Subject: motorized linear stage for our hire pool

We hire out optical test benches to universities and small labs. We need a motorized single-axis linear stage, 200 a year. Two must bolt together crosswise, without an adapter, to make an XY stage. Hired units get hard use: people lean on them, and drive them into their ends.

Working travel is 150 mm. The table carries 200 N lying flat, or 4 kg when the travel is upright. The drive must push 50 N along the travel and stay put when the power goes off. We want at least 3 mm/s, steps of 10 µm, and a return to the same place from either side within 20 µm. Nobody should have to adjust out wear between hires. The table must take a 100 N push from the side. Include a removable holder for glass plates, gripped by one edge, up to 3 mm thick and 140 mm long.

It may be 380 mm long with the table anywhere, and 120 mm wide, loose cable aside. The table face may stand 40 mm above the mounting face. Mass is 2.5 kg at most. It works indoors, in dry rooms.

Our fixtures use four M4 screws on a 50 mm square, and our columns have holes for the same pattern. The benches have M6 threads on a 25 mm grid. Our controller gives 12 V and 6 W per axis, plus 5 V for a sensor. It counts two-channel pulses and connects through a nine-pin D-sub. It has no limit switch inputs, so a stage must survive running into its end at full speed.

The maker is a small machining shop. It can't grind hardened steel, and we won't pay for dies or moulds. Aim for €650 a unit, parts and assembly.

**Design reasoning**

**What the hire bench asks**

Lying flat, the guides carry 200 N. Upright, the screw lifts 4 kg and about 0.6 kg of table, so 45 N; I rate the drive at 75 N. The hardest load is a crash: at full speed and the current limit, in fresh grease, I estimate 380 N along the screw. The bearings, lead screw and buffer are checked for that below; the nut's solid turns, its bracket and screws are still to be worked out.

**Screw between the guides, motor in line**

The height limit of 40 mm decides the section. With the guides above the nut, the rails would start at about 26 mm instead of 14 mm, and the table face would rise from 35 to 47 mm. So the screw lies between the rails, 18 mm above the mounting face. The rollers are at the same height, so screw thrust makes no pitching moment on them.

A 22 mm motor beside the 100 mm base would make 122 mm, which is too wide. In line it costs length. The table is therefore hollowed underneath and passes over the coupling and the gearhead's nose. At the upper stop it overlaps them by 38 mm. Without this, the swept length would grow from 345 mm to about 382 mm, over the limit.

The base is 258 mm long: 100 mm of table, 150 mm of travel, 1.5 mm kept free at each end and two buffers 2.5 mm proud.

**Guides that pass 153 mm under a short table**

A dovetail slide is cheap, but at a friction of 0.15 a 200 N load drags 30 N and sticks before it moves, which spoils 10 µm steps. Two 8 mm shafts held rigidly at their ends would sag about 0.2 mm with 100 N at the middle of each. Crossed rollers between V-groove rails are supported all along and can be preloaded. The shop can't grind hardened steel, so rails and cages are bought.

The cages move half as far as the table, so they shift 38 mm each way under it. A cage that stayed within the 100 mm short rails would be only 23.5 mm long. I use 160 mm cages with 32 rollers and let them overrun; the short rails have ground run-ins for this. At either stop 18 rollers per side are still between the rails, 17 of them clear of the run-in. Half of those carry a downward load, so 206 N puts about 18 N on each. Sheet steel stops on the long rails' ends catch a cage that creeps more than 6.7 mm.

The left short rail bears on the table's skirt. Four set screws press the right one inward to set the preload.

**A screw that holds without power**

A ground ball screw runs back under load, so it would need a brake, and it doesn't fit the price. A rolled 3/8-16 Acme screw has a lead angle of 3.3°. Greased, with a friction of 0.12, its friction angle is 7.1°, so it holds by itself.

Two matched angular contact bearings, 5 x 13 x 4 mm, carry the lower end. A threaded ring clamps their outer rings, and a flanged M3 screw clamps the inner ones. In a crash they see 0.38 × 380, or about 145 N, against a static rating of 400 N. The upper end is guided by the nut and the coupling. Even counted as free at that end, a 7.69 mm root over 200 mm buckles at about 2.0 kN.

**Taking up play and wear**

A plain nut has play, and an adjustable one needs someone to adjust it. The acetal nut has four threaded fingers, closed by a garter spring onto both flanks. An estimated 26 N inward on 14.5° flanks holds 26 / tan 14.5° = 100 N, above the rated 75 N. Overloads go to the solid turns behind the fingers. The nut is turned, so it needs no mould. It sits in an aluminium bracket under the table's lower end, clear of the drive.

**Torque, speed and steps**

Lifting 75 N takes 75 N × 4.37 mm × tan(3.3° + 7.1°) = 0.06 N m. The spring-loaded nut drags about 0.06 N m by itself, and adds less than that under load, which relieves one flank. The 43:1 gearmotor gives 0.15 N m. In stale grease I estimate 0.14 N m, still to be tested. At 140 rpm the 1.5875 mm lead gives 3.7 mm/s.

A linear scale would see the table itself but costs too much here. The encoder sits on the motor. It is ordered with 20 counts a motor turn; one count is then 1.5875 / 43 / 20 = 1.85 µm.

The gearhead is clamped in a slit plate by one M3 screw. At 0.3 N m it pulls about 500 N. With friction 0.1 on two sides of the 22 mm case that holds 1.1 N m, against 0.19 N m at the current limit and about 0.3 N m in a crash, a peak that the gearhead's maker must confirm. The beam coupling is rated at 0.4 N m.

**Ends that get hit**

With no switches, the end plates are the stops. A polyurethane buffer in each end of the table keeps a crash from wedging the screw. At 170 N/mm, 380 N presses it in by 2.2 of its 2.5 mm. The controller homes slowly on the upper buffer.

**Frame, table and plate holder**

The base would weigh about 2.6 kg in steel, more than the whole stage may. It is milled from 6061-T6 aluminium, like the end plates, table, nut bracket and holder, and anodised. An extruded base would need a die for only 52 m a year, and its rail seats would still need milling. Both seats are cut in one clamping.

Four sunk M6 screws beside the lead screw fit the 25 mm grid, and M4 threads underneath take a column. Two pocketed holes in the flanges, 92 mm apart, match two threads in another stage's table, turned by 90°.

The holder is a 159 mm bar with 4 mm slots; three M2 polyamide screws grip the plate.

**Cable**

A six-core ribbon leaves the encoder for the nine-pin plug: two cores for the motor, two for 5 V and two for the channels. The motor stands still, so the stage's own travel never bends it.

**Assembly and service**

1. Dowels and long rails go on the base, then the cages. The table, with its short rails and buffers, slides on from the end.
2. The preload is set and the cage stops are fitted.
3. The nut is screwed to its bracket and run onto the screw. This group slides up the channel and is screwed to the table.
4. The far plate follows with its bearings. The bracket's screws are tightened with the table at that end, where the bracket centres itself across.
5. Coupling, motor plate, gearmotor, plug, warning labels and holder come last.

A key in the thrust screw winds back a jammed table. The motor's clamp screw is reached from underneath, so changing a motor means unbolting the stage.

**Check against the brief**

- Travel 150 mm: met, 153 mm between buffers.
- 200 N flat: with the load centred, about 18 N on a roller, to be confirmed with the rail supplier.
- 4 kg upright, 50 N push: each met by calculation, rated 75 N. Both at once would take 95 N, above the rating; whether that is needed must be asked of the buyer, and it would take a stronger gearmotor.
- Holding without power: met by calculation in grease; test under vibration.
- 3 mm/s: met, 3.7 mm/s.
- 10 µm steps, 20 µm return: one count is 1.85 µm, but the encoder doesn't see the gearhead's backlash, which costs 4.4 µm a degree at the screw. 20 µm allows 4.5°, so the maker must state the backlash; both to be tested.
- No adjusting for wear: to be tested.
- 100 N side push: one side's rollers take it, about 8 N each, and at 17 mm above them it shifts 24 N of load from one side to the other; to be confirmed with the rail supplier.
- People leaning on it: no force is given; one must be agreed and checked at the table's edge.
- Glass plates: the slot takes 3 x 140 mm. Steel screw tips on the glass could crack it, and shards cut, so the screws are polyamide. Before they are tightened, a 3 mm plate has 4 - 3 = 1 mm of play; the grip is to be tested. All three screws sit from the middle toward one end, so short plates must go there.
- Length: 330.2 mm to the encoder's cap and 14.3 mm of holder overhang make 345 of 380 mm: met.
- Width 100 of 120 mm, table height 35 of 40 mm: met.
- Mass: about 2.2 of 2.5 kg estimated, to be weighed.
- Fixture (with the holder off) and column (M4 on a 50 mm square), bench (M6, 25 x 75 mm) and plug (nine pins): met.
- 12 V, 6 W: met, at the 0.5 A limit.
- XY pair: bolts together with two M4 screws once the lower holder is off. With 200 N at the end of the upper travel, the lower rollers see up to about 60 N each, to be confirmed with the supplier.
- Full-speed crash: to be tested. The buffer sits 20 mm beside the screw and 10 mm above it, so 380 N also twists the table with 7.6 N m and pitches it with 3.8 N m; the rollers' share is yet to be calculated.
- €650: not costed; quotes for the bought parts and machining must settle it. The rolled screw, motor encoder and die-free parts serve it.

Dry indoor rooms suit the greased steel, but the guides are open to dust. This stays open: they need wipers or a cover, unless the buyer agrees to cleaning.

**Pinched fingers and hands**

The gaps at the end plates can pinch fingers. They close at 3.7 mm/s, slow enough to draw back, so both end plates carry a pinch warning: a yellow label of 30 x 10 mm on the upper edge, to the side of the holder's path. A label stops no crush, so a guard or a lower force near the ends has yet to be designed. The screw holds without power, so the manual must show how the thrust screw's key frees a caught finger.

At the lower stop the holder overhangs the far plate by 14.3 mm, so an upright stage needs 115 mm free below, 100 mm of it to spare a hand (ISO 13854).

design.py (build123d, millimetres) builds the pieces and their assembly, and ends with product, the parts list, where each made piece names the folder of its shop programs. Part 1 of 2:

FILE: design.py
"""Motorized linear stage: crossed-roller guides, Acme lead screw, inline DC gearmotor with encoder.

The stage is drawn upright, set down on its far plate; in use it is bolted by its base. z runs along the screw,
x across; a "height" (_H) is measured from the base's mounting face and points to -y.
"""
import math

from build123d import *


# Screws: coarse pitch, clearance hole, and head diameter, head height and key of each standard
PITCH = {2: 0.4, 2.5: 0.45, 3: 0.5, 4: 0.7, 6: 1}
CLEAR = {2.5: 2.9, 3: 3.4, 4: 4.5, 6: 6.6}
CAP_HEAD = {2: (3.8, 2, 1.5), 2.5: (4.5, 2.5, 2), 3: (5.5, 3, 2.5), 4: (7, 4, 3)}  # ISO 4762
BUTTON_HEAD = {3: (5.7, 1.65, 2), 4: (7.6, 2.2, 2.5)}  # ISO 7380
CBORE_D, CBORE_DEPTH = 7.5, 5.5  # for an M4 cap screw
EDGE = 0.5  # chamfer on edges and lead-in of seats

# Frame
WIDTH = 100
BASE_L = 258
PLATE_T, PLATE_H = 12.7, 32
PLATE_LOW_H = 0.3  # the plates stay clear of the face that the base is bolted to
FLOOR_H, FLANGE_H, SEAT_H, LAND_H = 6, 13.5, 14, 21.5
CHANNEL_W = 28.5
AXIS_H = 18  # screw, motor and rollers
BASE_Z = PLATE_T + BASE_L / 2
MOTOR_PLATE_Z = PLATE_T + BASE_L
PLATE_SCREWS = [(-43, 7), (-20.5, 13), (20.5, 13), (43, 7)]  # x, height
PLATE_THREAD = 10
DOWELS = [(-33, 7), (33, 7)]  # x, height
DOWEL_D, DOWEL_L, DOWEL_IN, DOWEL_HOLE, DOWEL_GRIP = 3, 10, 6, 6, 0.02
DOWEL_DRILL, DOWEL_SLIP, DOWEL_SLOT_L = 2.8, 0.02, 4  # each plate slips on by one hole and one slot
RECESS_D, RECESS_MOUTH, RECESS_DEPTH, RECESS_Y = 12.5, 14, 3, 85  # hold the bare base flat while the guides are set
PIN_HOLE_D, PIN_HOLES = 2, [(-12, -82.5), (12, -82.5)]
BENCH_GRID, BENCH_YS, BENCH_CBORE_D = 25, (-12.5, 62.5), 11  # four M6 cap screws beside the lead screw, into a 25 mm breadboard
MOUNT_POCKET_W = 8  # two M4 screws in the flanges stack the stage on another's table
SPARE_HOLE_H, SPARE_HOLES = 26.5, [(CLEAR[6], 26), (CLEAR[3], 15)]  # diameter and x: plain holes in the far plate, which is no mounting face
LABEL, LABEL_X = (30, 10, 0.2), 25  # pinch warning on each plate's upper edge, beside the clamp bar's path

# Crossed-roller guides, size 3: a pair is 18 x 8
PAIR_W, RAIL_W, RAIL_T, RAIL_BACK = 18, 8.3, 8, 3.5
LONG_RAIL_L, RAIL_PITCH, RAIL_END_R, RAIL_MOUTH = 250, 25, 2.2, 4.4
SHORT_RAIL_L = 100
RAIL_CBORE_D, RAIL_CBORE_DEPTH = 6, 3.1
RUN_IN_L, RUN_IN = 5, 0.05  # the short rails' flanks are ground back at each end, so that the rollers take up their preload gently
END_SCREW_X, END_SCREW_THREAD = 1, 6.5
STOP_W, STOP_T = 9.2, 1.5  # plates on the long rails' ends, which cover the cage's strip
STOP_PLAY, STOP_HOLE_D = 0.1, 3.2  # seat and land keep them from turning
ROLLER_X = 35
ROLLER_D, ROLLER_L, ROLLER_PITCH, ROLLERS = 3, 2.8, 5, 32
CAGE_T, CAGE_W, CAGE_LIP_D, CAGE_LIP_T = 0.5, 7, 4.8, 1.1
LAND_X, SKIRT_X = ROLLER_X - PAIR_W / 2, ROLLER_X + PAIR_W / 2
LONG_RAIL_X, SHORT_RAIL_X = LAND_X + RAIL_BACK, SKIRT_X - RAIL_BACK

# Carriage
CARRIAGE_L = 100
CARRIAGE_Z = 169
CAGE_Z = (BASE_Z + CARRIAGE_Z) / 2  # centred on the rails at mid-travel
TABLE_H = 35
RAIL_TOP_H = SEAT_H + RAIL_T
SKIRT_H, CEILING_H = 14.5, 22.5
PRELOAD_GAP, PRELOAD_SCREW_L = 0.3, 5  # behind the right rail
RELIEF_R = 12  # passes over the gearhead
RELIEF_END_Y, RELIEF_END_R = -26, 8
POCKET_H, POCKET_END_Y, POCKET_R = 27, -14, 6.5  # seat of the nut bracket
TABLE_SQUARE, TABLE_CIRCLE, TABLE_THREAD, TABLE_MOUTH = 50, 92, 8, 4.8  # M4 holes
BRACKET_SCREW_X, BRACKET_SCREW_Y = 9.5, -40
BUTTON_CBORE_D, BUTTON_CBORE_DEPTH = 9.5, 3
BUFFER_D, BUFFER_TIP_D, BUFFER_L, BUFFER_OUT = 8, 6.5, 6, 2.5  # one in each end face, 170 N/mm
BUFFER_X, BUFFER_H, BUFFER_POCKET_D = -20, 28, 9
BUFFER_DEPTH = BUFFER_L - BUFFER_OUT
TRAVEL_UP = MOTOR_PLATE_Z - CARRIAGE_Z - CARRIAGE_L / 2 - BUFFER_OUT
TRAVEL_DOWN = CARRIAGE_Z - CARRIAGE_L / 2 - PLATE_T - BUFFER_OUT

# Clamp bar
BAR_L, BAR_T, BAR_LEFT, BAR_RIGHT = 159, 16, -22.5, 3.5
NOTCH_L, NOTCH_X = 80, -4
SLOT_W, SLOT_XS = 4, (-17.5, -9)
SLOT_DEPTH = 10
BAR_CBORE_D, BAR_CBORE_DEPTH = 8, 8.5  # depth
CLAMP_H, CLAMP_SCREW_L = 13, 12
CLAMP_YS, CLAMP_GAPS = (0, -20, -60), (4, 2.5, 0)  # gap between each tip and the slot's far wall

# Lead screw, 3/8-16 Acme (ASME B1.5), right hand, rolled
SCREW_D, LEAD, ACME_ANGLE = 25.4 * 3 / 8, 25.4 / 16, 29
ROOT_CLEAR, FLANK_PLAY = 0.25, 0.06
SCREW_ROOT_D = SCREW_D - LEAD - ROOT_CLEAR
NECK_D, NECK_L = 7, 1  # a plain shoulder at each end of the thread
HUB_BORE, HUB_PLAY, DRIVE_END_L = 5, 0.02, 7.5
DRIVE_END_D = HUB_BORE - HUB_PLAY

# Thrust bearings: two 719/5 angular contact bearings, 25 degrees, face to face. Their preload is ground in, so both pairs of rings
# are clamped solid, without shims. 380 N of thrust counts as 0.38 x 380 = 145 N against the static rating of 400 N.
BEARING_BORE, BEARING_D, BEARING_W, BEARING_Z = 5, 13, 4, 2
INNER_RING_D, OUTER_RING_BORE, SEAL_D, ABUTMENT_D = 7.3, 7.6, 11, 10.5
RETAINER_D, RETAINER_T = 14, 3.5  # a threaded ring on the outer rings
RETAINER_PITCH, RETAINER_THREAD, RETAINER_CORE_DEPTH = 0.5, 3.2, 4
RETAINER_SLOT_W, RETAINER_SLOT_DEPTH = 2, 0.8
THRUST_SCREW_L, THRUST_FLANGE_D, THRUST_FLANGE_T = 5, 6.9, 0.6  # ISO 7380-2 M3, on the inner rings
JOURNAL_PLAY, JOURNAL_SHORT, JOURNAL_THREAD = 0.005, 0.5, 5.5  # the journal ends short of the lower ring's face
RETAINER_CORE_D = RETAINER_D - RETAINER_PITCH
SHOULDER_Z = BEARING_Z + 2 * BEARING_W
SCREW_Z = BEARING_Z + JOURNAL_SHORT

# Anti-backlash nut and its bracket. A garter spring closes the nut's four fingers into the thread, onto both flanks:
# its 6 N of tension leaves 26 N inward after bending them, and that holds the rated 75 N either way without play.
BRACKET_W, BRACKET_L, BRACKET_LOW_H = 27, 18, 9.8  # passes over the heads of M6 cap screws in the channel
BRACKET_FACE_Y, BRACKET_THREAD, BRACKET_BORE = -28, 8.5, 13
NUT_D, NUT_BORE, SPIGOT_L, SPIGOT_BORE, SPIGOT_PLAY = 12.4, 8.3, 11, 10.2, 0.04
FINGER_ROOM = 0.3  # over the screw's crests, and as much over its root: the fingers stay on the flanks of any class 2G screw, and follow wear
NUT_FLANGE_T, NUT_PLATE_T, NUT_PLATE_BORE, NUT_SCREW_X, NUT_SCREW_THREAD = 4, 1, 14.3, 10.5, 7
FINGER_L, FINGER_GAP, COLLAR_D, COLLAR_T = 14, 3, 14, 5
SPRING_COIL_D, SPRING_GROOVE_W = 1.8, 2
SPIGOT_D, NUT_ROOT_D, NUT_FLANGE_FLATS = BRACKET_BORE - SPIGOT_PLAY, SCREW_D + 2 * FINGER_ROOM, 2 * (AXIS_H - BRACKET_LOW_H)
NUT_L = NUT_FLANGE_T + NUT_PLATE_T + FINGER_L
NUT_Z = CARRIAGE_Z + BRACKET_FACE_Y

# Beam coupling
COUPLING_D, COUPLING_L, COUPLING_Z = 15, 22, 230.5
HUB_L, SLIT, BEAM_PITCH, BEAM_TURNS = 5, 0.5, 1.7, 5
HUB_SCREW_X, HUB_SCREW_Y = 1.3, -5
JOURNAL_L = SHOULDER_Z - SCREW_Z
SCREW_L = COUPLING_Z + DRIVE_END_L - SCREW_Z
THREAD_FROM, THREAD_TO = JOURNAL_L + NECK_L, SCREW_L - DRIVE_END_L - NECK_L

# Gearmotor
GEAR_D, GEAR_L, GEAR_FLANGE_T, GEAR_COVER_L, GEAR_Z = 22, 26, 4, 5.5, 254.5
GEAR_FLANGE_D = 23
GEAR_PIN_Z, GEAR_PIN_ANGLE = 9, -48
GEAR_RATIO, RING_GEAR_D, SUN_D, PLANET_T, PLANET_CARRIER_T = 43, 18, 7.2, 4, 2.5
OUTPUT_D, OUTPUT_L = 4, 10
MOTOR_SEAT_PLAY = 0.02
MOTOR_D, CAN_L, CAN_FRONT, BRUSH_CAP_L = 20, 27.5, 3, 7
CAN_BORE, CORE_D, CORE_L, ROTOR_SHAFT_D, MOTOR_BOSS_D = 17.4, 13, 19, 1.5, 6
TERMINAL_D, TERMINAL_Y, TERMINAL_L = 0.6, 5, 5
MOTOR_Z = GEAR_Z + GEAR_L + GEAR_FLANGE_T

# Motor clamp: the plate is slit from its bore to the right side, and an M3 screw from the back draws the jaw shut.
LOCK_SLIT_H, LOCK_SLIT = 19, 1
LOCK_X, LOCK_SCREW_L, LOCK_CBORE_D, LOCK_THREAD = 27, 20, 6, 7.5
FLANGE_SEAT_D, MOTOR_LEAD_IN = 23.4, 0.3  # the gearhead's flange stops on this seat's floor
FLANGE_SEAT_DEPTH = MOTOR_PLATE_Z + PLATE_T - GEAR_Z - GEAR_L
JAW_DEPTH = LOCK_SLIT_H + LOCK_SLIT / 2 - PLATE_LOW_H

# Encoder: sealed, and fitted with its ribbon by the gearmotor's maker
ENCODER_Z = MOTOR_Z + CAN_L + BRUSH_CAP_L
ENCODER_D, CARRIER_T, CAP_L = 16, 1.7, 9.5
CAP_NOTCH_X, CAP_NOTCH_W, CAP_NOTCH_L = 1.5, 1.5, 0.7
CAP_BORE, CAP_TOP = 14, 1.5
CARRIER_L, CARRIER_RECESS_D, TERMINAL_HOLE_D = 3.2, 12, 1.2
WINDOW_W, WINDOW_X = 9, -5  # the ribbon's way out
POTTING_X, RIBBON_LEAN = -3, 20
BOARD_D, BOARD_T, BOARD_HOLE_D, RIBBON_PAD_X, RIBBON_HOLE_D = 13.6, 1, 2.2, -4.4, 0.6
SENSOR, SENSOR_X = (1.6, 2.9, 1.1), 2.4
MAGNET_D, MAGNET_T, MAGNET_GAP = 5, 3, 1.6  # gap over the board
BOARD_TOP_Z = ENCODER_Z + CARRIER_L + BOARD_T
ROTOR_END = BOARD_TOP_Z + MAGNET_GAP + MAGNET_T - MOTOR_Z

# Plug: D-sub shell size E (IEC 60807-3), nine pins
PLUG_X, PLUG_Z = -79.3, 72.5
PLUG_FLANGE, PLUG_FLANGE_T, PLUG_HOLES, PLUG_HOLE_D = (30.8, 12.5), 0.8, 25, 3.1
SHELL_W, SHELL_T, SHELL_L, SHELL_WALL, SHELL_BACK = 17.7, 9.1, 6, 0.4, 4
PLUG_BODY_W, PLUG_BODY_T, PLUG_BODY_L, PLUG_COVER_L = 16.6, 8.4, 17.5, 4
PIN_D, PIN_PITCH, PIN_ROWS, PIN_OUT, PIN_IN = 1, 2.77, 2.84, 5, 12
FORK_W, FORK_L, FORK_T = 0.8, 2.2, 0.4
CLIP_T, CLIP_W, CLIP_EAR_R = 0.4, 5, 2

# Ribbon: x, z, heading from +z toward -x, and twist, from the board to the plug
CORES, CORE_PITCH, RIBBON_T = 6, 1.27, 1.2
RIBBON_IN_PLUG, RIBBON_SLOT = 1.5 * CORE_PITCH, (12.5, RIBBON_T + 0.4)
RIBBON = [
    (RIBBON_PAD_X, BOARD_TOP_Z, RIBBON_LEAN, 0), (-6.4, 328.6, 26, 0), (-9.7, 330.7, 90, 0), (-12.7, 329.2, 144, 6),
    (-16.6, 323, 150, 20), (-21.5, 313.4, 158, 8), (-26.5, 304.3, 135, 0), (-36, 300, 96, -42),
    (-44.5, 297.6, 124, -62), (-51.8, 287.9, 144, -88), (-62, 274.5, 144, -115), (-70.5, 261.6, 151, -140),
    (-77.5, 244.8, 166, -153), (-79, 233.4, 178, -158), (-78.4, 218.1, 185, -180), (-76.4, 196.2, 184, -212),
    (-75.6, 167.1, 181, -255), (-74.8, 137.6, 180, -270), (-76.2, 107.7, 176, -270),
    (PLUG_X + RIBBON_IN_PLUG, PLUG_Z + PLUG_BODY_L + 2, 180, -270), (PLUG_X + RIBBON_IN_PLUG, PLUG_Z + PIN_IN, 180, -270),
]

UP = (Align.CENTER, Align.CENTER, Align.MIN)
DOWN = (Align.CENTER, Align.CENTER, Align.MAX)
SIDES = (-1, 1)


def row(count, pitch):
    """Evenly spaced places about zero."""
    return [(k - (count - 1) / 2) * pitch for k in range(count)]


LONG_RAIL_YS = row(LONG_RAIL_L // RAIL_PITCH, RAIL_PITCH)
SHORT_RAIL_YS = row(SHORT_RAIL_L // RAIL_PITCH, RAIL_PITCH)
LONG_RAIL_HOLES = [(s * LONG_RAIL_X, y) for s in SIDES for y in LONG_RAIL_YS]
SHORT_RAIL_HOLES = [(s * SHORT_RAIL_X, y) for s in SIDES for y in SHORT_RAIL_YS]
SQUARE_HOLES = [(x, y) for x in row(2, TABLE_SQUARE) for y in row(2, TABLE_SQUARE)]
SIDE_HOLES = [(x, 0) for x in row(2, TABLE_CIRCLE)]
BAR_HOLES = [(0, y) for y in row(2, TABLE_CIRCLE)]
BRACKET_HOLES = [(s * BRACKET_SCREW_X, BRACKET_SCREW_Y) for s in SIDES]
RECESSES = [(0, s * RECESS_Y) for s in SIDES]
BENCH_HOLES = [(x, y) for x in row(2, BENCH_GRID) for y in BENCH_YS]
NUT_HOLES = [(s * NUT_SCREW_X, 0) for s in SIDES]
TERMINALS = [(0, s * TERMINAL_Y) for s in SIDES]
HUB_SCREW_ZS = (HUB_L / 2, COUPLING_L - HUB_L / 2)
PINS = [(x, -PIN_ROWS / 2) for x in row(5, PIN_PITCH)] + [(x, PIN_ROWS / 2) for x in row(4, PIN_PITCH)]
ROLLER_PLACES = [Pos(0, 0, z) * Rot(0, 0, 45 if k % 2 else -45) * Rot(0, 90, 0) for k, z in enumerate(row(ROLLERS, ROLLER_PITCH))]

# Where the screw's groove crosses its own +x side; the nut's does so at its flange's face
SCREW_PHASE = (NUT_Z + LEAD / 2 - SCREW_Z) % LEAD


def acme_width(d):
    """Width of the basic Acme screw's groove at a diameter."""
    return LEAD / 2 + (d - SCREW_D + LEAD / 2) * math.tan(math.radians(ACME_ANGLE / 2))


def drill_depth(d, thread):
    """A blind tapped hole is drilled three pitches past its thread."""
    return thread + 3 * PITCH[d]


def sink(d, depth):
    """A flat-bottomed hole down from each current location."""
    Cylinder(d / 2, depth, align=DOWN, mode=Mode.SUBTRACT)


def countersink(d):
    """A 90 degree mouth at each current location."""
    Cone(d / 4, d / 2, d / 4, align=DOWN, mode=Mode.SUBTRACT)


def tapped(d, thread):
    """A blind tapped hole down from each current location."""
    sink(d, thread)
    sink(d - PITCH[d], drill_depth(d, thread))


def reamed(d, depth):
    """A blind dowel hole down from each current location."""
    sink(d, depth)
    sink(DOWEL_DRILL, depth + 1)


def facing(origin, normal):
    """A location on a face, with z pointing out of it."""
    return Plane(origin, z_dir=normal).location


def helical_turn(inner_d, inner_w, outer_d, outer_w, lead):
    """One right-hand turn of a groove."""
    with BuildPart() as turn:
        with BuildLine() as path:
            Helix(lead, lead, (inner_d + outer_d) / 4)
        with BuildSketch(Plane.XZ) as section:
            Polygon((inner_d / 2, -inner_w / 2), (outer_d / 2, -outer_w / 2), (outer_d / 2, outer_w / 2), (inner_d / 2, inner_w / 2), align=None)
        sweep(section.sketch, path.line, is_frenet=True)
    return turn.part


def cut_turns(turn, starts):
    """Subtracts a groove turn by turn: first the even turns, then the odd ones."""
    for some in (starts[0::2], starts[1::2]):
        with Locations(*[(0, 0, z) for z in some]):
            add(turn, mode=Mode.SUBTRACT)


def turn_starts(phase, low, high):
    """Starts of the turns that run an Acme groove right through from low to high."""
    first, last = math.floor((low - phase) / LEAD - 0.4), math.ceil((high - phase) / LEAD + 0.4)
    return [phase + k * LEAD for k in range(first, last)]


def nut_groove():
    inner = NUT_BORE - 0.2
    return helical_turn(inner, LEAD - acme_width(inner), NUT_ROOT_D, LEAD - acme_width(NUT_ROOT_D), LEAD)


# ---------------------------------------------------------------- frame

def make_base():
    """x across, y along, z the height."""
    half = [(WIDTH / 2, 0), (WIDTH / 2, FLANGE_H), (LAND_X + RAIL_W, FLANGE_H), (LAND_X + RAIL_W, SEAT_H),
            (LAND_X, SEAT_H), (LAND_X, LAND_H), (CHANNEL_W / 2, LAND_H), (CHANNEL_W / 2, FLOOR_H)]
    with BuildPart() as base:
        with BuildSketch(Plane.XZ):
            Polygon(*half, *[(-x, h) for x, h in reversed(half)], align=None)
        extrude(amount=BASE_L / 2, both=True)
        with Locations(*[facing((x, y, 0), (0, 0, -1)) for x, y in LONG_RAIL_HOLES]):
            sink(CLEAR[4], SEAT_H)
            sink(CBORE_D, CBORE_DEPTH)
        with Locations(*[facing((x, y, 0), (0, 0, -1)) for x, y in SQUARE_HOLES]):  # for screws through a column or adapter
            tapped(4, TABLE_THREAD)
        with Locations((0, 0, FLOOR_H)):
            with Locations(*RECESSES):
                sink(CLEAR[6], FLOOR_H)
                sink(RECESS_D, RECESS_DEPTH)
                Cone(RECESS_D / 2, RECESS_MOUTH / 2, (RECESS_MOUTH - RECESS_D) / 2, align=DOWN, mode=Mode.SUBTRACT)
            with Locations(*PIN_HOLES):
                sink(PIN_HOLE_D, FLOOR_H)
        with Locations(*[(x, y, LAND_H) for x, y in BENCH_HOLES]):
            sink(CLEAR[6], LAND_H)
            sink(BENCH_CBORE_D, LAND_H - FLOOR_H + RECESS_DEPTH)
        with Locations(*[(x, y, FLANGE_H) for x, y in SIDE_HOLES]):
            sink(CLEAR[4], FLANGE_H)
        with BuildSketch(Plane.XY.offset(FLANGE_H)):
            with Locations(*[(s * WIDTH / 2, 0) for s in SIDES]):
                SlotCenterToCenter(WIDTH - TABLE_CIRCLE, MOUNT_POCKET_W)
        extrude(amount=-CBORE_DEPTH, mode=Mode.SUBTRACT)
        for end in SIDES:
            with Locations(*[facing((x, end * BASE_L / 2, h), (0, end, 0)) for x, h in PLATE_SCREWS]):
                tapped(4, PLATE_THREAD)
            with Locations(*[facing((x, end * BASE_L / 2, h), (0, end, 0)) for x, h in DOWELS]):
                reamed(DOWEL_D - DOWEL_GRIP, DOWEL_HOLE)
    return base.part


def end_plate(outer_z):
    """The blank of both end plates, with its screw heads sunk into the face at outer_z."""
    out = (0, 0, 1 if outer_z else -1)
    with BuildPart() as plate:
        with BuildSketch() as outline:
            with Locations((0, -PLATE_H)):
                Rectangle(WIDTH, PLATE_H - PLATE_LOW_H, align=(Align.CENTER, Align.MIN))
            fillet(outline.vertices(), 2 * EDGE)
        extrude(amount=PLATE_T)
        chamfer(plate.edges().filter_by(Plane.XY), EDGE)
        with Locations(*[facing((x, -h, outer_z), out) for x, h in PLATE_SCREWS]):
            sink(CLEAR[4], PLATE_T)
            sink(CBORE_D, CBORE_DEPTH)
        hole, slot = [Plane((x, -h, PLATE_T - outer_z), x_dir=(1, 0, 0), z_dir=-Vector(out)) for x, h in DOWELS]
        with Locations(hole, slot):
            reamed(DOWEL_D + DOWEL_SLIP, DOWEL_HOLE)
        with BuildSketch(slot):
            SlotOverall(DOWEL_SLOT_L, DOWEL_D + DOWEL_SLIP)
        extrude(amount=-DOWEL_HOLE, mode=Mode.SUBTRACT)
    return plate.part


def make_far_plate():
    blank = end_plate(0)
    with BuildPart() as plate:
        add(blank)
        with Locations((0, -AXIS_H, PLATE_T)):
            sink(ABUTMENT_D, PLATE_T)
            sink(BEARING_D, PLATE_T - BEARING_Z)  # H7, for two 719/5 bearings
            sink(RETAINER_CORE_D, RETAINER_CORE_DEPTH)
            sink(RETAINER_D, RETAINER_THREAD)
            with Locations((0, 0, -RETAINER_CORE_DEPTH)):
                countersink(RETAINER_CORE_D)
        for d, x in SPARE_HOLES:
            with Locations(*[(s * x, -SPARE_HOLE_H, PLATE_T) for s in SIDES]):
                sink(d, PLATE_T)
    return plate.part


def make_motor_plate():
    blank = end_plate(PLATE_T)
    with BuildPart() as plate:
        add(blank)
        with Locations((0, -AXIS_H, PLATE_T)):
            sink(GEAR_D, PLATE_T)  # H7, for a 22 mm gearhead
            sink(FLANGE_SEAT_D, FLANGE_SEAT_DEPTH)
            countersink(FLANGE_SEAT_D + 2 * MOTOR_LEAD_IN)
            with Locations((0, 0, -FLANGE_SEAT_DEPTH)):
                countersink(GEAR_D + 2 * MOTOR_LEAD_IN)
        with Locations((WIDTH / 2, -LOCK_SLIT_H, 0)):
            Box(WIDTH, LOCK_SLIT, PLATE_T, align=UP, mode=Mode.SUBTRACT)
        with Locations(facing((LOCK_X, -PLATE_LOW_H, PLATE_T / 2), (0, 1, 0))):
            sink(LOCK_CBORE_D, CBORE_DEPTH)
            sink(CLEAR[3], JAW_DEPTH - LOCK_SLIT / 2)
            tapped(3, JAW_DEPTH + LOCK_THREAD)
    return plate.part


def make_warning_label():
    """Its adhesive face lies on z = 0."""
    with BuildPart() as label:
        Box(*LABEL, align=UP)
    return label.part


# ---------------------------------------------------------------- carriage

def make_carriage():
    """x across, y along, z the height."""
    right, seat = SKIRT_X + PRELOAD_GAP, SKIRT_X - RAIL_W
    with BuildPart() as relief:
        with Locations(facing((0, RELIEF_END_Y, AXIS_H), (0, 1, 0))):
            Cylinder(RELIEF_R, CARRIAGE_L, align=UP)
        fillet(relief.edges().filter_by(GeomType.CIRCLE).sort_by(Axis.Y)[0], RELIEF_END_R)
    with BuildPart() as carriage:
        with BuildSketch(Plane.XY.offset(SKIRT_H)):
            RectangleRounded(WIDTH, CARRIAGE_L, 2 * EDGE)
        extrude(amount=TABLE_H - SKIRT_H)
        chamfer(carriage.edges().group_by(Axis.Z)[-1], EDGE)
        with BuildSketch(Plane.XZ):
            Polygon((-SKIRT_X, SKIRT_H), (right, SKIRT_H), (right, RAIL_TOP_H), (seat, RAIL_TOP_H), (seat, CEILING_H),
                    (-seat, CEILING_H), (-seat, RAIL_TOP_H), (-SKIRT_X, RAIL_TOP_H), align=None)
        extrude(amount=CARRIAGE_L, both=True, mode=Mode.SUBTRACT)
        with BuildSketch(Plane.XY.offset(POCKET_H)):
            with Locations((0, POCKET_END_Y - CARRIAGE_L / 2)):
                RectangleRounded(CHANNEL_W, CARRIAGE_L, POCKET_R)
        extrude(amount=CEILING_H - POCKET_H, mode=Mode.SUBTRACT)
        add(relief.part, mode=Mode.SUBTRACT)
        with Locations((0, 0, TABLE_H)):
            with Locations(*SHORT_RAIL_HOLES):
                sink(CLEAR[4], TABLE_H - RAIL_TOP_H)
                sink(CBORE_D, CBORE_DEPTH)
            with Locations(*BRACKET_HOLES):
                sink(CLEAR[4], TABLE_H - POCKET_H)
                sink(BUTTON_CBORE_D, BUTTON_CBORE_DEPTH)
            with Locations(*SQUARE_HOLES, *SIDE_HOLES):
                tapped(4, TABLE_THREAD)
                countersink(TABLE_MOUTH)
            with Locations(*BAR_HOLES):
                sink(4, TABLE_H - POCKET_H)
                countersink(TABLE_MOUTH)
        with Locations(*[facing((WIDTH / 2, y, AXIS_H), (1, 0, 0)) for y in SHORT_RAIL_YS]):  # preload screws
            sink(4, WIDTH / 2 - right)
        with Locations(*[facing((BUFFER_X, s * CARRIAGE_L / 2, BUFFER_H), (0, s, 0)) for s in SIDES]):
            sink(BUFFER_POCKET_D, BUFFER_DEPTH)
    return carriage.part


def make_buffer():
    """Its adhesive face lies on z = 0."""
    with BuildPart() as buffer:
        Cone(BUFFER_D / 2, BUFFER_TIP_D / 2, BUFFER_L, align=UP)
        fillet(buffer.edges().sort_by(Axis.Z)[-1], EDGE)
    return buffer.part


def make_clamp_bar():
    """Holds thin plates by their edge. z = 0 lies on the table."""
    with BuildPart() as bar:
        with BuildSketch():
            with Locations((BAR_LEFT, 0)):
                Rectangle(BAR_RIGHT - BAR_LEFT, BAR_L, align=(Align.MIN, Align.CENTER))
            with Locations((NOTCH_X, 0)):
                Rectangle(BAR_RIGHT - NOTCH_X, NOTCH_L, align=(Align.MIN, Align.CENTER), mode=Mode.SUBTRACT)
        extrude(amount=BAR_T)
        with Locations(*[(x, 0, BAR_T) for x in SLOT_XS]):
            Box(SLOT_W, BAR_L, SLOT_DEPTH, align=DOWN, mode=Mode.SUBTRACT)
        with Locations(*[(x, y, BAR_T) for x, y in BAR_HOLES]):
            sink(CLEAR[4], BAR_T)
            sink(BAR_CBORE_D, BAR_CBORE_DEPTH)
        with Locations(*[facing((BAR_LEFT, y, CLAMP_H), (-1, 0, 0)) for y in CLAMP_YS]):
            sink(2, SLOT_XS[0] - BAR_LEFT)
    return bar.part


def make_nut_bracket():
    """The screw's axis is z; the nut's flange lies on z = 0."""
    with BuildPart() as bracket:
        with Locations((0, AXIS_H - (POCKET_H + BRACKET_LOW_H) / 2, 0)):
            Box(BRACKET_W, POCKET_H - BRACKET_LOW_H, BRACKET_L, align=DOWN)
        sink(BRACKET_BORE, BRACKET_L)  # H7: it centres the nut's spigot
        countersink(BRACKET_BORE + 2 * EDGE)
        with Locations(*NUT_HOLES):
            tapped(2.5, NUT_SCREW_THREAD)
        with Locations(*[facing((x, AXIS_H - POCKET_H, y - BRACKET_FACE_Y), (0, -1, 0)) for x, y in BRACKET_HOLES]):
            tapped(4, BRACKET_THREAD)
    return bracket.part


def nut_flange():
    with BuildSketch() as flange:
        Circle(BRACKET_W / 2)
        Rectangle(2 * BRACKET_W, NUT_FLANGE_FLATS, mode=Mode.INTERSECT)
        with Locations(*NUT_HOLES):
            Circle(CLEAR[2.5] / 2, mode=Mode.SUBTRACT)
    return flange.sketch


def make_nut_plate():
    """Spreads the two screws' force over the acetal flange."""
    flange = nut_flange()
    with BuildPart() as plate:
        extrude(flange, amount=NUT_PLATE_T)
        Hole(NUT_PLATE_BORE / 2)
    return plate.part


def make_fixed_nut():
    """The flange bears on z = 0. One thread runs through flange and fingers; the flange's turns take any overload."""
    # The fingers as cut, before the spring bends their tips in by 0.12
    groove, flange, spring_groove = nut_groove(), nut_flange(), ring(COLLAR_D, NUT_D, SPRING_GROOVE_W)
    with BuildPart() as nut:
        Cylinder(SPIGOT_D / 2, SPIGOT_L, align=DOWN)
        Cylinder(NUT_D / 2, NUT_L, align=UP)
        with Locations((0, 0, NUT_L)):
            Cylinder(COLLAR_D / 2, COLLAR_T, align=DOWN)
        rims = nut.edges().filter_by(GeomType.CIRCLE).sort_by(Axis.Z)
        chamfer([rims[0], rims[-1]], EDGE)
        extrude(flange, amount=NUT_FLANGE_T)
        with Locations((0, 0, NUT_L - (COLLAR_T + SPRING_GROOVE_W) / 2)):
            add(spring_groove, mode=Mode.SUBTRACT)
        Hole(NUT_BORE / 2)
        sink(SPIGOT_BORE, SPIGOT_L)
        with Locations(facing((0, 0, 0), (0, 0, -1)), facing((0, 0, NUT_L), (0, 0, 1))):
            countersink(SPIGOT_BORE)
        cut_turns(groove, turn_starts(0, 0, NUT_L))
        with Locations((0, 0, NUT_L)), PolarLocations(0, 2, angular_range=180):
            Box(BRACKET_W, FINGER_GAP, FINGER_L, align=DOWN, mode=Mode.SUBTRACT)
    return nut.part


def ring(outer, bore, length):
    with BuildPart() as tube:
        Cylinder(outer / 2, length, align=UP)
        Hole(bore / 2)
    return tube.part


def make_nut_spring():
    """A garter spring, stretched from its free bore of 9 onto the fingers."""
    with BuildPart() as spring:
        Torus((NUT_D + SPRING_COIL_D) / 2, SPRING_COIL_D / 2)
    return spring.part


# ---------------------------------------------------------------- guides

def rail(length):
    """The holes lie on x = 0, the V-groove faces +x, the tapped side is up."""
    roller = PAIR_W / 2 - RAIL_BACK
    with BuildPart() as way:
        with Locations((RAIL_W / 2 - RAIL_BACK, 0, 0)):
            Box(RAIL_W, length, RAIL_T, align=UP)
        fillet(way.edges().filter_by(Axis.Z), RAIL_END_R)
        chamfer(way.edges().filter_by(Plane.XY), 0.3)
        with BuildSketch(Plane.XZ):
            with Locations((roller, RAIL_T / 2)):
                Rectangle(ROLLER_D, ROLLER_D, rotation=45)
                Rectangle(5, 0.6)  # grinding relief
        extrude(amount=length, both=True, mode=Mode.SUBTRACT)
        holes = row(length // RAIL_PITCH, RAIL_PITCH)
        with Locations(*[facing((0, y, 0), (0, 0, -1)) for y in holes]):
            sink(4, RAIL_T)
            sink(RAIL_CBORE_D, RAIL_CBORE_DEPTH)
        with Locations(*[(0, y, RAIL_T) for y in holes]):
            countersink(RAIL_MOUTH)
        with Locations(*[facing((END_SCREW_X, s * length / 2, RAIL_T / 2), (0, s, 0)) for s in SIDES]):
            sink(3, END_SCREW_THREAD)
    return way.part


def make_long_rail():
    return rail(LONG_RAIL_L)


def make_short_rail():
    """The cage overruns it, so its groove opens toward each end."""
    plain = rail(SHORT_RAIL_L)
    with BuildPart() as way:
        add(plain)
        for end in SIDES:
            for y, relief in ((SHORT_RAIL_L / 2 - RUN_IN_L, 0), (SHORT_RAIL_L / 2, RUN_IN)):
                with BuildSketch(Plane.XZ.offset(end * y)), Locations((PAIR_W / 2 - RAIL_BACK, RAIL_T / 2)):
                    Rectangle(ROLLER_D + 2 * relief, ROLLER_D + 2 * relief, rotation=45)
            loft(ruled=True, mode=Mode.SUBTRACT)
    return way.part


def make_cage_stop():
    """Its screw's hole is the origin; the cage meets its +x end."""
    with BuildPart() as stop:
        with BuildSketch():
            with Locations((STOP_PLAY - RAIL_BACK - END_SCREW_X, 0)):
                RectangleRounded(STOP_W, RAIL_T - 2 * STOP_PLAY, EDGE, align=(Align.MIN, Align.CENTER))
            Circle(STOP_HOLE_D / 2, mode=Mode.SUBTRACT)
        extrude(amount=STOP_T)
    return stop.part


def make_cage():
    """A strip along z; the lips round each window keep its roller captive."""
    with BuildPart() as cage:
        Box(CAGE_T, CAGE_W, ROLLERS * ROLLER_PITCH)
        with Locations(*[(0, 0, z) for z in row(ROLLERS, ROLLER_PITCH)]):
            Cylinder(CAGE_LIP_D / 2, CAGE_LIP_T, rotation=(0, 90, 0))
        with Locations(*ROLLER_PLACES):
            Cylinder(ROLLER_D / 2 + 0.03, ROLLER_L + 0.06, mode=Mode.SUBTRACT)
    return cage.part


def make_roller():
    with BuildPart() as roller:
        Cylinder(ROLLER_D / 2, ROLLER_L)
    return roller.part


# ---------------------------------------------------------------- screw and bearings

def make_lead_screw():
    """z = 0 is the end that takes the thrust screw."""
    over = SCREW_D + 0.2
    groove = helical_turn(SCREW_ROOT_D, acme_width(SCREW_ROOT_D) + FLANK_PLAY, over, acme_width(over) + FLANK_PLAY, LEAD)
    journal, neck, crest, end = (BEARING_BORE - JOURNAL_PLAY) / 2, NECK_D / 2, SCREW_D / 2, DRIVE_END_D / 2
    with BuildPart() as screw:
        with BuildSketch(Plane.XZ):
            Polygon((0, 0), (journal - 0.4, 0), (journal, 0.4), (journal, JOURNAL_L), (neck, JOURNAL_L), (neck, THREAD_FROM),
                    (crest, THREAD_FROM + crest - neck), (crest, THREAD_TO - crest + neck), (neck, THREAD_TO), (neck, THREAD_TO + NECK_L),
                    (end, THREAD_TO + NECK_L), (end, SCREW_L - EDGE), (end - EDGE, SCREW_L), (0, SCREW_L), align=None)
        revolve(axis=Axis.Z)
        with Locations(facing((0, 0, 0), (0, 0, -1))):
            tapped(3, JOURNAL_THREAD)
            countersink(3 + EDGE)
        cut_turns(groove, turn_starts(SCREW_PHASE, THREAD_FROM, THREAD_TO))
    return screw.part


def make_bearing_inner_ring():
    return ring(INNER_RING_D, BEARING_BORE, BEARING_W)


def make_bearing_outer_ring():
    with BuildPart() as outer:
        Cylinder(BEARING_D / 2, BEARING_W, align=UP)
        chamfer(outer.edges().filter_by(GeomType.CIRCLE), 0.2)
        Hole(OUTER_RING_BORE / 2)
        with Locations(facing((0, 0, BEARING_W), (0, 0, 1)), facing((0, 0, 0), (0, 0, -1))):
            sink(SEAL_D, 0.3)
    return outer.part


def make_bearing_retainer():
    """M14 x 0.5. The face at z = 0 bears on the upper outer ring; the slot takes a flat driver before the screw is in."""
    with BuildPart() as retainer:
        Cylinder(RETAINER_D / 2, RETAINER_T, align=UP)
        chamfer(retainer.edges().sort_by(Axis.Z)[0], EDGE)
        Hole(ABUTMENT_D / 2)
        with Locations((0, 0, RETAINER_T)):
            Box(2 * RETAINER_D, RETAINER_SLOT_W, RETAINER_SLOT_DEPTH, align=DOWN, mode=Mode.SUBTRACT)
    return retainer.part


def make_coupling():
    """The screw's hub is at z = 0, the gearhead's at the top."""
    beam_cut = helical_turn(HUB_BORE, SLIT, COUPLING_D + 1, SLIT, BEAM_PITCH)
    with BuildPart() as coupling:
        Cylinder(COUPLING_D / 2, COUPLING_L, align=UP)
        chamfer(coupling.edges().filter_by(GeomType.CIRCLE), 0.3)
        Hole(OUTPUT_D / 2)
        with Locations((0, 0, COUPLING_L - HUB_L)):
            sink(HUB_BORE, COUPLING_L)
            sink(HUB_BORE + 1, COUPLING_L - 2 * HUB_L)
        cut_turns(beam_cut, [(COUPLING_L - BEAM_PITCH) / 2 + z for z in row(BEAM_TURNS, BEAM_PITCH)])
        with Locations(*[(0, -COUPLING_D / 2, z) for z in (HUB_L + SLIT / 2, COUPLING_L - HUB_L - SLIT / 2)]):
            Box(2 * COUPLING_D, COUPLING_D - 1, SLIT, mode=Mode.SUBTRACT)
        with Locations(*[(0, -COUPLING_D / 2, z) for z in HUB_SCREW_ZS]):
            Box(SLIT, COUPLING_D, HUB_L, mode=Mode.SUBTRACT)
        with Locations(*[facing((HUB_SCREW_X, HUB_SCREW_Y, z), (1, 0, 0)) for z in HUB_SCREW_ZS]):
            Cylinder(2, COUPLING_D, align=UP, mode=Mode.SUBTRACT)
            sink(2.2, HUB_SCREW_X)
            sink(2, COUPLING_D)
    return coupling.part


# ---------------------------------------------------------------- gearmotor and encoder

def seam(d, z):
    """The joint line between two shells of a round case."""
    groove = ring(d + 1, d - 0.8, 0.5)
    with Locations((0, 0, z)):
        add(groove, mode=Mode.SUBTRACT)


def make_gearhead_case():
    """The front face lies on z = 0 and looks down."""
    with BuildPart() as case:
        Cylinder((GEAR_D - MOTOR_SEAT_PLAY) / 2, GEAR_L, align=UP)
        chamfer(case.edges().sort_by(Axis.Z)[0], EDGE)
        seam(GEAR_D, GEAR_COVER_L)
        with Locations(Pos(0, 0, GEAR_PIN_Z) * Rot(0, 0, GEAR_PIN_ANGLE) * facing((GEAR_D / 2, 0, 0), (1, 0, 0))):
            sink(1.2, 0.8)  # sunk pin that locks the ring gear
        Cylinder(5, 1, align=DOWN)  # bearing boss
        Hole(OUTPUT_D / 2 + 0.03)
        with Locations((0, 0, GEAR_L)):
            sink(RING_GEAR_D, GEAR_L - GEAR_COVER_L)
    return case.part


def make_gearhead_flange():
    return ring(GEAR_FLANGE_D, SUN_D + 1, GEAR_FLANGE_T)


def make_gearhead_output():
    first, stage = GEAR_COVER_L + 0.1, PLANET_CARRIER_T + PLANET_T
    with BuildPart() as output:
        with Locations((0, 0, -OUTPUT_L)):
            Cylinder(OUTPUT_D / 2, OUTPUT_L + first, align=UP)
        chamfer(output.edges().sort_by(Axis.Z)[0], 0.3)
        with Locations((0, 0.5 - OUTPUT_D, -OUTPUT_L)):
            Box(OUTPUT_D, OUTPUT_D, OUTPUT_L - 2, align=UP, mode=Mode.SUBTRACT)  # the flat
        with Locations((0, 0, first)):
            Cylinder(SUN_D / 2 - 0.1, 2 * stage, align=UP)
        with Locations(*[(0, 0, first + k * stage) for k in range(3)]):
            Cylinder(RING_GEAR_D / 2 - 1, PLANET_CARRIER_T, align=UP)
            with Locations((0, 0, PLANET_CARRIER_T)), PolarLocations((RING_GEAR_D + SUN_D) / 4, 3):
                Cylinder((RING_GEAR_D - SUN_D) / 4 - 0.1, PLANET_T, align=UP)
    return output.part


def make_motor_can():
    with BuildPart() as can:
        Cylinder(MOTOR_D / 2, CAN_L, align=UP)
        chamfer(can.edges().sort_by(Axis.Z)[-1], 0.2)
        seam(MOTOR_D, CAN_FRONT)
        Hole(ROTOR_SHAFT_D / 2 + 0.03)
        with Locations((0, 0, CAN_L)):
            sink(CAN_BORE, CAN_L - CAN_FRONT)
    return can.part


def make_motor_magnet():
    return ring(CORE_D, 2 * ROTOR_SHAFT_D, CORE_L)


def make_motor_rotor():
    """Pinion, shaft, bell winding and commutator; z = 0 is the motor's front face."""
    pinion = -GEAR_FLANGE_T - PLANET_T - 0.5
    bell = CAN_FRONT + CORE_L + 0.1
    with BuildPart() as rotor:
        with Locations((0, 0, bell)):
            Cylinder(CAN_BORE / 2 - 0.4, CORE_L - 1, align=DOWN)
            sink(CORE_D + 0.8, CORE_L)
            Cylinder(CAN_BORE / 2 - 0.4, 2, align=UP)
            Cylinder(2, 9, align=UP)
        with Locations((0, 0, pinion)):
            Cylinder(ROTOR_SHAFT_D / 2, ROTOR_END - pinion, align=UP)
            Cylinder(SUN_D / 2 - 0.1, PLANET_T, align=UP)
    return rotor.part


def make_brush_cap():
    with BuildPart() as cap:
        Cylinder(MOTOR_D / 2, BRUSH_CAP_L, align=UP)
        chamfer(cap.edges().filter_by(GeomType.CIRCLE), 0.3)
        with Locations((0, 0, BRUSH_CAP_L - 2.5)):
            sink(CAN_BORE, BRUSH_CAP_L)
            with Locations(*TERMINALS):
                Box(2, 2 * (TERMINAL_Y - 2.05), 3, align=DOWN)  # brushes
        with Locations((0, 0, BRUSH_CAP_L)):
            Cylinder(MOTOR_BOSS_D / 2, CARRIER_T, align=UP)
            with Locations(*TERMINALS):
                Cylinder(TERMINAL_D / 2, TERMINAL_L, align=UP)
        Hole(ROTOR_SHAFT_D / 2 + 0.03)
    return cap.part


def make_encoder_carrier():
    """Centres on the motor's rear boss; its rim carries the board and centres the cap."""
    with BuildPart() as carrier:
        Cylinder(ENCODER_D / 2, CARRIER_T, align=UP)
        Cylinder(CAP_BORE / 2, CARRIER_L, align=UP)
        with Locations((0, 0, CARRIER_L)):
            sink(CARRIER_RECESS_D, CARRIER_L - CARRIER_T)
        Hole(MOTOR_BOSS_D / 2)
        with Locations(*TERMINALS):
            Hole(TERMINAL_HOLE_D / 2)
    return carrier.part


def make_encoder_board():
    with BuildPart() as board:
        with BuildSketch():
            Circle(BOARD_D / 2)
            Circle(BOARD_HOLE_D / 2, mode=Mode.SUBTRACT)
            with Locations(*TERMINALS):
                Circle(TERMINAL_D / 2, mode=Mode.SUBTRACT)
            with Locations(*[(RIBBON_PAD_X, y) for y in row(CORES, CORE_PITCH)]):
                Circle(RIBBON_HOLE_D / 2, mode=Mode.SUBTRACT)
        extrude(amount=BOARD_T)
        with Locations((SENSOR_X, 0, BOARD_T)):
            Box(*SENSOR, align=UP)  # dual Hall latch
    return board.part


def make_encoder_magnet():
    return ring(MAGNET_D, ROTOR_SHAFT_D, MAGNET_T)


def ribbon_window(inner_x):
    with BuildSketch() as window:
        with Locations((inner_x, 0)):
            Rectangle(ENCODER_D, WINDOW_W, align=(Align.MAX, Align.CENTER))
    return window.sketch


def make_encoder_cap():
    window = ribbon_window(WINDOW_X)
    with BuildPart() as cap:
        Cylinder(ENCODER_D / 2, CAP_L, align=UP)
        chamfer(cap.edges().sort_by(Axis.Z)[-1], 0.3)
        with Locations((0, 0, CAP_L - CAP_TOP)):
            sink(CAP_BORE, CAP_L)
        extrude(window, amount=CAP_L, mode=Mode.SUBTRACT)
        with Locations((CAP_NOTCH_X, -ENCODER_D / 2, 0)):
            Box(CAP_NOTCH_W, 2 * CAP_NOTCH_L, CAP_NOTCH_L, align=UP, mode=Mode.SUBTRACT)
    return cap.part


def make_ribbon_potting():
    """The strain relief, moulded round the ribbon. It fills the cap's window and reaches under its roof, which takes a pull. z = 0 is the cap's rim."""
    window, board_top = ribbon_window(POTTING_X), CARRIER_L + BOARD_T - CARRIER_T
    with BuildPart() as potting:
        Cylinder(ENCODER_D / 2, CAP_L - CAP_TOP, align=UP)
        extrude(window, amount=CAP_L, mode=Mode.INTERSECT)
        with Locations((0, 0, board_top)):
            sink(CAP_BORE, board_top)
        with BuildSketch(Plane(Pos(RIBBON_PAD_X, 0, board_top) * Rot(0, -RIBBON_LEAN, 0))):
            SlotCenterToCenter((CORES - 1) * CORE_PITCH, RIBBON_T, rotation=90)
        extrude(amount=CAP_L, both=True, mode=Mode.SUBTRACT)
    return potting.part


# ---------------------------------------------------------------- plug

def d_shape(width, thick, radius):
    """The D-sub keystone, with its 10 degree flanks."""
    with BuildSketch() as shape:
        Trapezoid(width + 0.8, thick, 80)
        fillet(shape.vertices(), radius)
    return shape.sketch


def make_plug_shell():
    """The flange's mating side lies on z = 0; the shroud points down."""
    outside = d_shape(SHELL_W, SHELL_T, 2.5)
    inside = d_shape(SHELL_W - 2 * SHELL_WALL, SHELL_T - 2 * SHELL_WALL, 2.5 - SHELL_WALL)
    with BuildPart() as shell:
        with BuildSketch():
            RectangleRounded(*PLUG_FLANGE, 1.2)
            with GridLocations(PLUG_HOLES, 0, 2, 1):
                Circle(PLUG_HOLE_D / 2, mode=Mode.SUBTRACT)
        extrude(amount=PLUG_FLANGE_T)
        with BuildSketch(Plane.XY.offset(PLUG_FLANGE_T)):
            RectangleRounded(PLUG_BODY_W + 1.6, PLUG_BODY_T + 1.6, 1.8)
            RectangleRounded(PLUG_BODY_W, PLUG_BODY_T, 1, mode=Mode.SUBTRACT)
        extrude(amount=SHELL_BACK - PLUG_FLANGE_T)
        extrude(outside, amount=-SHELL_L)
        extrude(inside, amount=SHELL_L, both=True, mode=Mode.SUBTRACT)
    return shell.part


def make_plug_body():
    with BuildPart() as body:
        with BuildSketch(Plane.XY.offset(PLUG_FLANGE_T)):
            RectangleRounded(PLUG_BODY_W, PLUG_BODY_T, 1)
        extrude(amount=PLUG_BODY_L - PLUG_FLANGE_T)
        with Locations(*[(0, s * PLUG_BODY_T / 2, PLUG_BODY_L - PLUG_COVER_L) for s in SIDES]):
            Box(12, 1.6, PLUG_COVER_L - 1, align=UP, mode=Mode.SUBTRACT)  # the cover's window
            with Locations((0, 0, -1)):
                Box(10, 0.6, 5.5, align=DOWN, mode=Mode.SUBTRACT)  # grip panel
        with Locations((0, 0, PIN_IN)):
            Box(*RIBBON_SLOT, PLUG_BODY_L, align=UP, mode=Mode.SUBTRACT)
            Box(RIBBON_SLOT[0], PIN_ROWS, FORK_T, align=DOWN, mode=Mode.SUBTRACT)
        with Locations(*[(x, y, PIN_IN) for x, y in PINS]):
            sink(PIN_D, PIN_IN)
    return body.part


def make_plug_pin():
    with BuildPart() as pin:
        with Locations((0, 0, -PIN_OUT)):
            Cylinder(PIN_D / 2, PIN_OUT + PIN_IN, align=UP)
        chamfer(pin.edges().sort_by(Axis.Z)[0], 0.3)
        with Locations((0, FORK_L / 2, PIN_IN)):
            Box(FORK_W, FORK_L, FORK_T, align=DOWN)  # the blade that meets its core of the ribbon
    return pin.part


def make_plug_clip():
    """The strain relief: a steel strip over the cover, with a spring ear at each end."""
    with BuildPart() as clip:
        with BuildSketch(Plane.XZ):
            Rectangle(PLUG_BODY_W, CLIP_T, align=(Align.CENTER, Align.MIN))
            with Locations(*[(s * (PLUG_BODY_W / 2 - 0.7), CLIP_EAR_R + 0.1) for s in SIDES]):
                Circle(CLIP_EAR_R)
                Circle(CLIP_EAR_R - CLIP_T, mode=Mode.SUBTRACT)
        extrude(amount=CLIP_W / 2, both=True)
        Box(*RIBBON_SLOT, 6 * CLIP_EAR_R, mode=Mode.SUBTRACT)
    return clip.part


# ---------------------------------------------------------------- fasteners

def shank(d, length):
    with BuildPart() as stem:
        Cylinder(d / 2, length, align=DOWN)
        chamfer(stem.edges().sort_by(Axis.Z)[0], 0.12 * d)
    return stem.part


def hex_key(size, top, depth):
    with BuildPart() as key:
        with BuildSketch(Plane.XY.offset(top)):
            RegularPolygon(size / 2, 6, major_radius=False)
        extrude(amount=-depth)
    return key.part


def cap_screw(d, length):
    head_d, head_t, key = CAP_HEAD[d]
    with BuildPart() as screw:
        Cylinder(head_d / 2, head_t, align=UP)
        chamfer(screw.edges().sort_by(Axis.Z)[-1], 0.1 * d)
        add(shank(d, length))
        add(hex_key(key, head_t, 0.55 * d), mode=Mode.SUBTRACT)
    return screw.part


def domed_head(d, height, rim, crown_d):
    with BuildPart() as head:
        with BuildSketch(Plane.XZ):
            with BuildLine():
                Polyline((crown_d / 2, height), (0, height), (0, 0), (d / 2, 0), (d / 2, rim))
                RadiusArc((crown_d / 2, height), (d / 2, rim), 0.55 * d)
            make_face()
        revolve(axis=Axis.Z)
    return head.part


def button_screw(d, length):
    head_d, head_t, key = BUTTON_HEAD[d]
    with BuildPart() as screw:
        add(domed_head(head_d, head_t, 0.15 * head_t, 1.25 * key))
        add(shank(d, length))
        add(hex_key(key, head_t, 0.6 * head_t), mode=Mode.SUBTRACT)
    return screw.part


def make_long_cap_screw():
    return cap_screw(4, 16)


def make_short_cap_screw():
    return cap_screw(4, 12)


def make_nut_screw():
    return cap_screw(2.5, 10)


def make_coupling_screw():
    return cap_screw(2, 6)


def make_bracket_screw():
    return button_screw(4, 12)


def make_rail_end_screw():
    return button_screw(3, 6)

def make_thrust_screw():
    with BuildPart() as screw:
        add(button_screw(3, THRUST_SCREW_L))
        Cylinder(THRUST_FLANGE_D / 2, THRUST_FLANGE_T, align=UP)
    return screw.part


def make_clamp_screw():
    with BuildPart() as screw:
        add(domed_head(4, 1.6, 0.7, 2.4))
        add(shank(2, CLAMP_SCREW_L))
        with Locations((0, 0, 1.6)), PolarLocations(0, 2, angular_range=180):
            Box(2.1, 0.5, 0.95, align=DOWN, mode=Mode.SUBTRACT)
    return screw.part


def make_preload_screw():
    with BuildPart() as screw:
        add(shank(4, PRELOAD_SCREW_L))
        add(hex_key(2, 0, 2), mode=Mode.SUBTRACT)
    return screw.part


def make_motor_lock_screw():
    return cap_screw(3, LOCK_SCREW_L)


def make_dowel():
    with BuildPart() as dowel:
        Cylinder(DOWEL_D / 2, DOWEL_L, align=UP)
        chamfer(dowel.edges().filter_by(GeomType.CIRCLE), 0.3)
    return dowel.part


# ---------------------------------------------------------------- assembly

# Turns that point a piece's z axis to the front, the back, the left, the right and the floor
TO_FRONT, TO_BACK, TO_LEFT, TO_RIGHT, TO_FLOOR = (90, 0, 0), (-90, 0, 0), (0, -90, 0), (0, 90, 0), (180, 0, 0)
FRONT, BACK, LEFT, RIGHT, ABOVE, BELOW = [0, -1, 0], [0, 1, 0], [-1, 0, 0], [1, 0, 0], [0, 0, 1], [0, 0, -1]
CLAMP_HEAD_XS = [SLOT_XS[0] + SLOT_W / 2 - gap - CLAMP_SCREW_L for gap in CLAMP_GAPS]


def at(x, height, z, turn=(0, 0, 0)):
    return Location((x, -height, z), turn)


def on_axis(z, turn=(0, 0, 0)):
    return at(0, AXIS_H, z, turn)


def copies(name, last, first=1):
    return [f"{name}-{k}" for k in range(first, last + 1)]


def put(names, way, travel, **more):
    return {"put": [names] if isinstance(names, str) else names, "from": way, "travel": travel, **more}


def female(d, start, end, pitch=None):
    return {"male": False, "d": d, "pitch": pitch or PITCH[d], "from": start, "to": end}


def male(d, start, end, pitch=None):
    return {**female(d, start, end, pitch), "male": True}


def rail_threads(length):
    fixing = [female(4, [0, y, RAIL_T], [0, y, RAIL_CBORE_DEPTH]) for y in row(length // RAIL_PITCH, RAIL_PITCH)]
    ends = [female(3, [END_SCREW_X, s * length / 2, RAIL_T / 2], [END_SCREW_X, s * (length / 2 - END_SCREW_THREAD), RAIL_T / 2]) for s in SIDES]
    return fixing + ends


def ribbon_core(offset):
    """The way of the core that lies so far from the ribbon's middle."""
    way = []
    for x, z, heading, twist in RIBBON:
        heading, twist = math.radians(heading), math.radians(twist)
        aside = offset * math.sin(twist)
        place = [x + aside * math.cos(heading), -AXIS_H + offset * math.cos(twist), z + aside * math.sin(heading)]
        way.append(["frame", place, [-math.sin(heading), 0, math.cos(heading)]])
    return way


if __name__ == "__main__":
    long_rail, short_rail, cage, roller = make_long_rail(), make_short_rail(), make_cage(), make_roller()
    long_screw, short_screw, end_screw, dowel = make_long_cap_screw(), make_short_cap_screw(), make_rail_end_screw(), make_dowel()
    inner_ring, outer_ring, plug_pin = make_bearing_inner_ring(), make_bearing_outer_ring(), make_plug_pin()
    end_screw_xs = [s * (LONG_RAIL_X + END_SCREW_X) for s in SIDES]
    cage_stop, stop_zs = make_cage_stop(), (BASE_Z - LONG_RAIL_L / 2 - STOP_T, BASE_Z + LONG_RAIL_L / 2)
    plug = at(PLUG_X, AXIS_H, PLUG_Z)

    assembly = Compound(children=[
        at(0, 0, BASE_Z, TO_FRONT) * make_base(),  # Base-1
        at(0, 0, 0) * make_far_plate(),  # Far plate-1
        at(0, 0, MOTOR_PLATE_Z) * make_motor_plate(),  # Motor plate-1
        *[at(LABEL_X, PLATE_H, z + PLATE_T / 2, TO_FRONT) * make_warning_label() for z in (0, MOTOR_PLATE_Z)],  # Warning label
        *[at(x, h, PLATE_T + DOWEL_IN, TO_FLOOR) * dowel for x, h in DOWELS],  # Dowel
        *[at(x, h, MOTOR_PLATE_Z - DOWEL_IN) * dowel for x, h in DOWELS],  # Dowel
        *[at(x, h, CBORE_DEPTH, TO_FLOOR) * long_screw for x, h in PLATE_SCREWS],  # Plate screw
        *[at(x, h, MOTOR_PLATE_Z + PLATE_T - CBORE_DEPTH) * long_screw for x, h in PLATE_SCREWS],  # Plate screw
        at(-LONG_RAIL_X, SEAT_H, BASE_Z, TO_FRONT) * Rot(0, 0, 180) * long_rail,  # Long rail-1
        at(LONG_RAIL_X, SEAT_H, BASE_Z, TO_FRONT) * long_rail,  # Long rail-2
        *[at(x, CBORE_DEPTH, BASE_Z + y, TO_BACK) * long_screw for x, y in LONG_RAIL_HOLES],  # Long rail screw
        *[at(x, AXIS_H, z, (0, 0, 180 if x < 0 else 0)) * cage_stop for z in stop_zs for x in end_screw_xs],  # Cage stop
        *[at(x, AXIS_H, stop_zs[0], TO_FLOOR) * end_screw for x in end_screw_xs],  # Rail end screw
        *[at(x, AXIS_H, stop_zs[1] + STOP_T) * end_screw for x in end_screw_xs],  # Rail end screw
        *[at(s * ROLLER_X, AXIS_H, CAGE_Z) * cage for s in SIDES],  # Cage
        *[at(s * ROLLER_X, AXIS_H, CAGE_Z) * place * roller for s in SIDES for place in ROLLER_PLACES],  # Roller
        at(0, 0, CARRIAGE_Z, TO_FRONT) * make_carriage(),  # Carriage-1
        at(BUFFER_X, BUFFER_H, CARRIAGE_Z - CARRIAGE_L / 2 + BUFFER_DEPTH, TO_FLOOR) * make_buffer(),  # Buffer-1
        at(BUFFER_X, BUFFER_H, CARRIAGE_Z + CARRIAGE_L / 2 - BUFFER_DEPTH) * make_buffer(),  # Buffer-2
        at(-SHORT_RAIL_X, SEAT_H, CARRIAGE_Z, TO_FRONT) * short_rail,  # Short rail-1
        at(SHORT_RAIL_X, SEAT_H, CARRIAGE_Z, TO_FRONT) * Rot(0, 0, 180) * short_rail,  # Short rail-2
        *[at(x, TABLE_H - CBORE_DEPTH, CARRIAGE_Z + y, TO_FRONT) * short_screw for x, y in SHORT_RAIL_HOLES],  # Short rail screw
        *[at(SKIRT_X + PRELOAD_SCREW_L, AXIS_H, CARRIAGE_Z + y, TO_RIGHT) * make_preload_screw() for y in SHORT_RAIL_YS],  # Preload screw
        on_axis(NUT_Z) * make_nut_bracket(),  # Nut bracket-1
        *[at(x, TABLE_H - BUTTON_CBORE_DEPTH, CARRIAGE_Z + y, TO_FRONT) * make_bracket_screw() for x, y in BRACKET_HOLES],  # Bracket screw
        on_axis(NUT_Z) * make_fixed_nut(),  # Fixed nut-1
        on_axis(NUT_Z + NUT_FLANGE_T) * make_nut_plate(),  # Nut plate-1
        *[at(x, AXIS_H, NUT_Z + NUT_FLANGE_T + NUT_PLATE_T) * make_nut_screw() for x, _ in NUT_HOLES],  # Nut screw
        on_axis(NUT_Z + NUT_L - COLLAR_T / 2) * make_nut_spring(),  # Nut spring-1
        at(0, TABLE_H, CARRIAGE_Z, TO_FRONT) * make_clamp_bar(),  # Clamp bar-1
        *[at(x, TABLE_H + BAR_T - BAR_CBORE_DEPTH, CARRIAGE_Z + y, TO_FRONT) * short_screw for x, y in BAR_HOLES],  # Bar screw
        *[at(x, TABLE_H + CLAMP_H, CARRIAGE_Z + y, TO_LEFT) * make_clamp_screw() for x, y in zip(CLAMP_HEAD_XS, CLAMP_YS)],  # Clamp screw
        on_axis(SCREW_Z) * make_lead_screw(),  # Lead screw-1
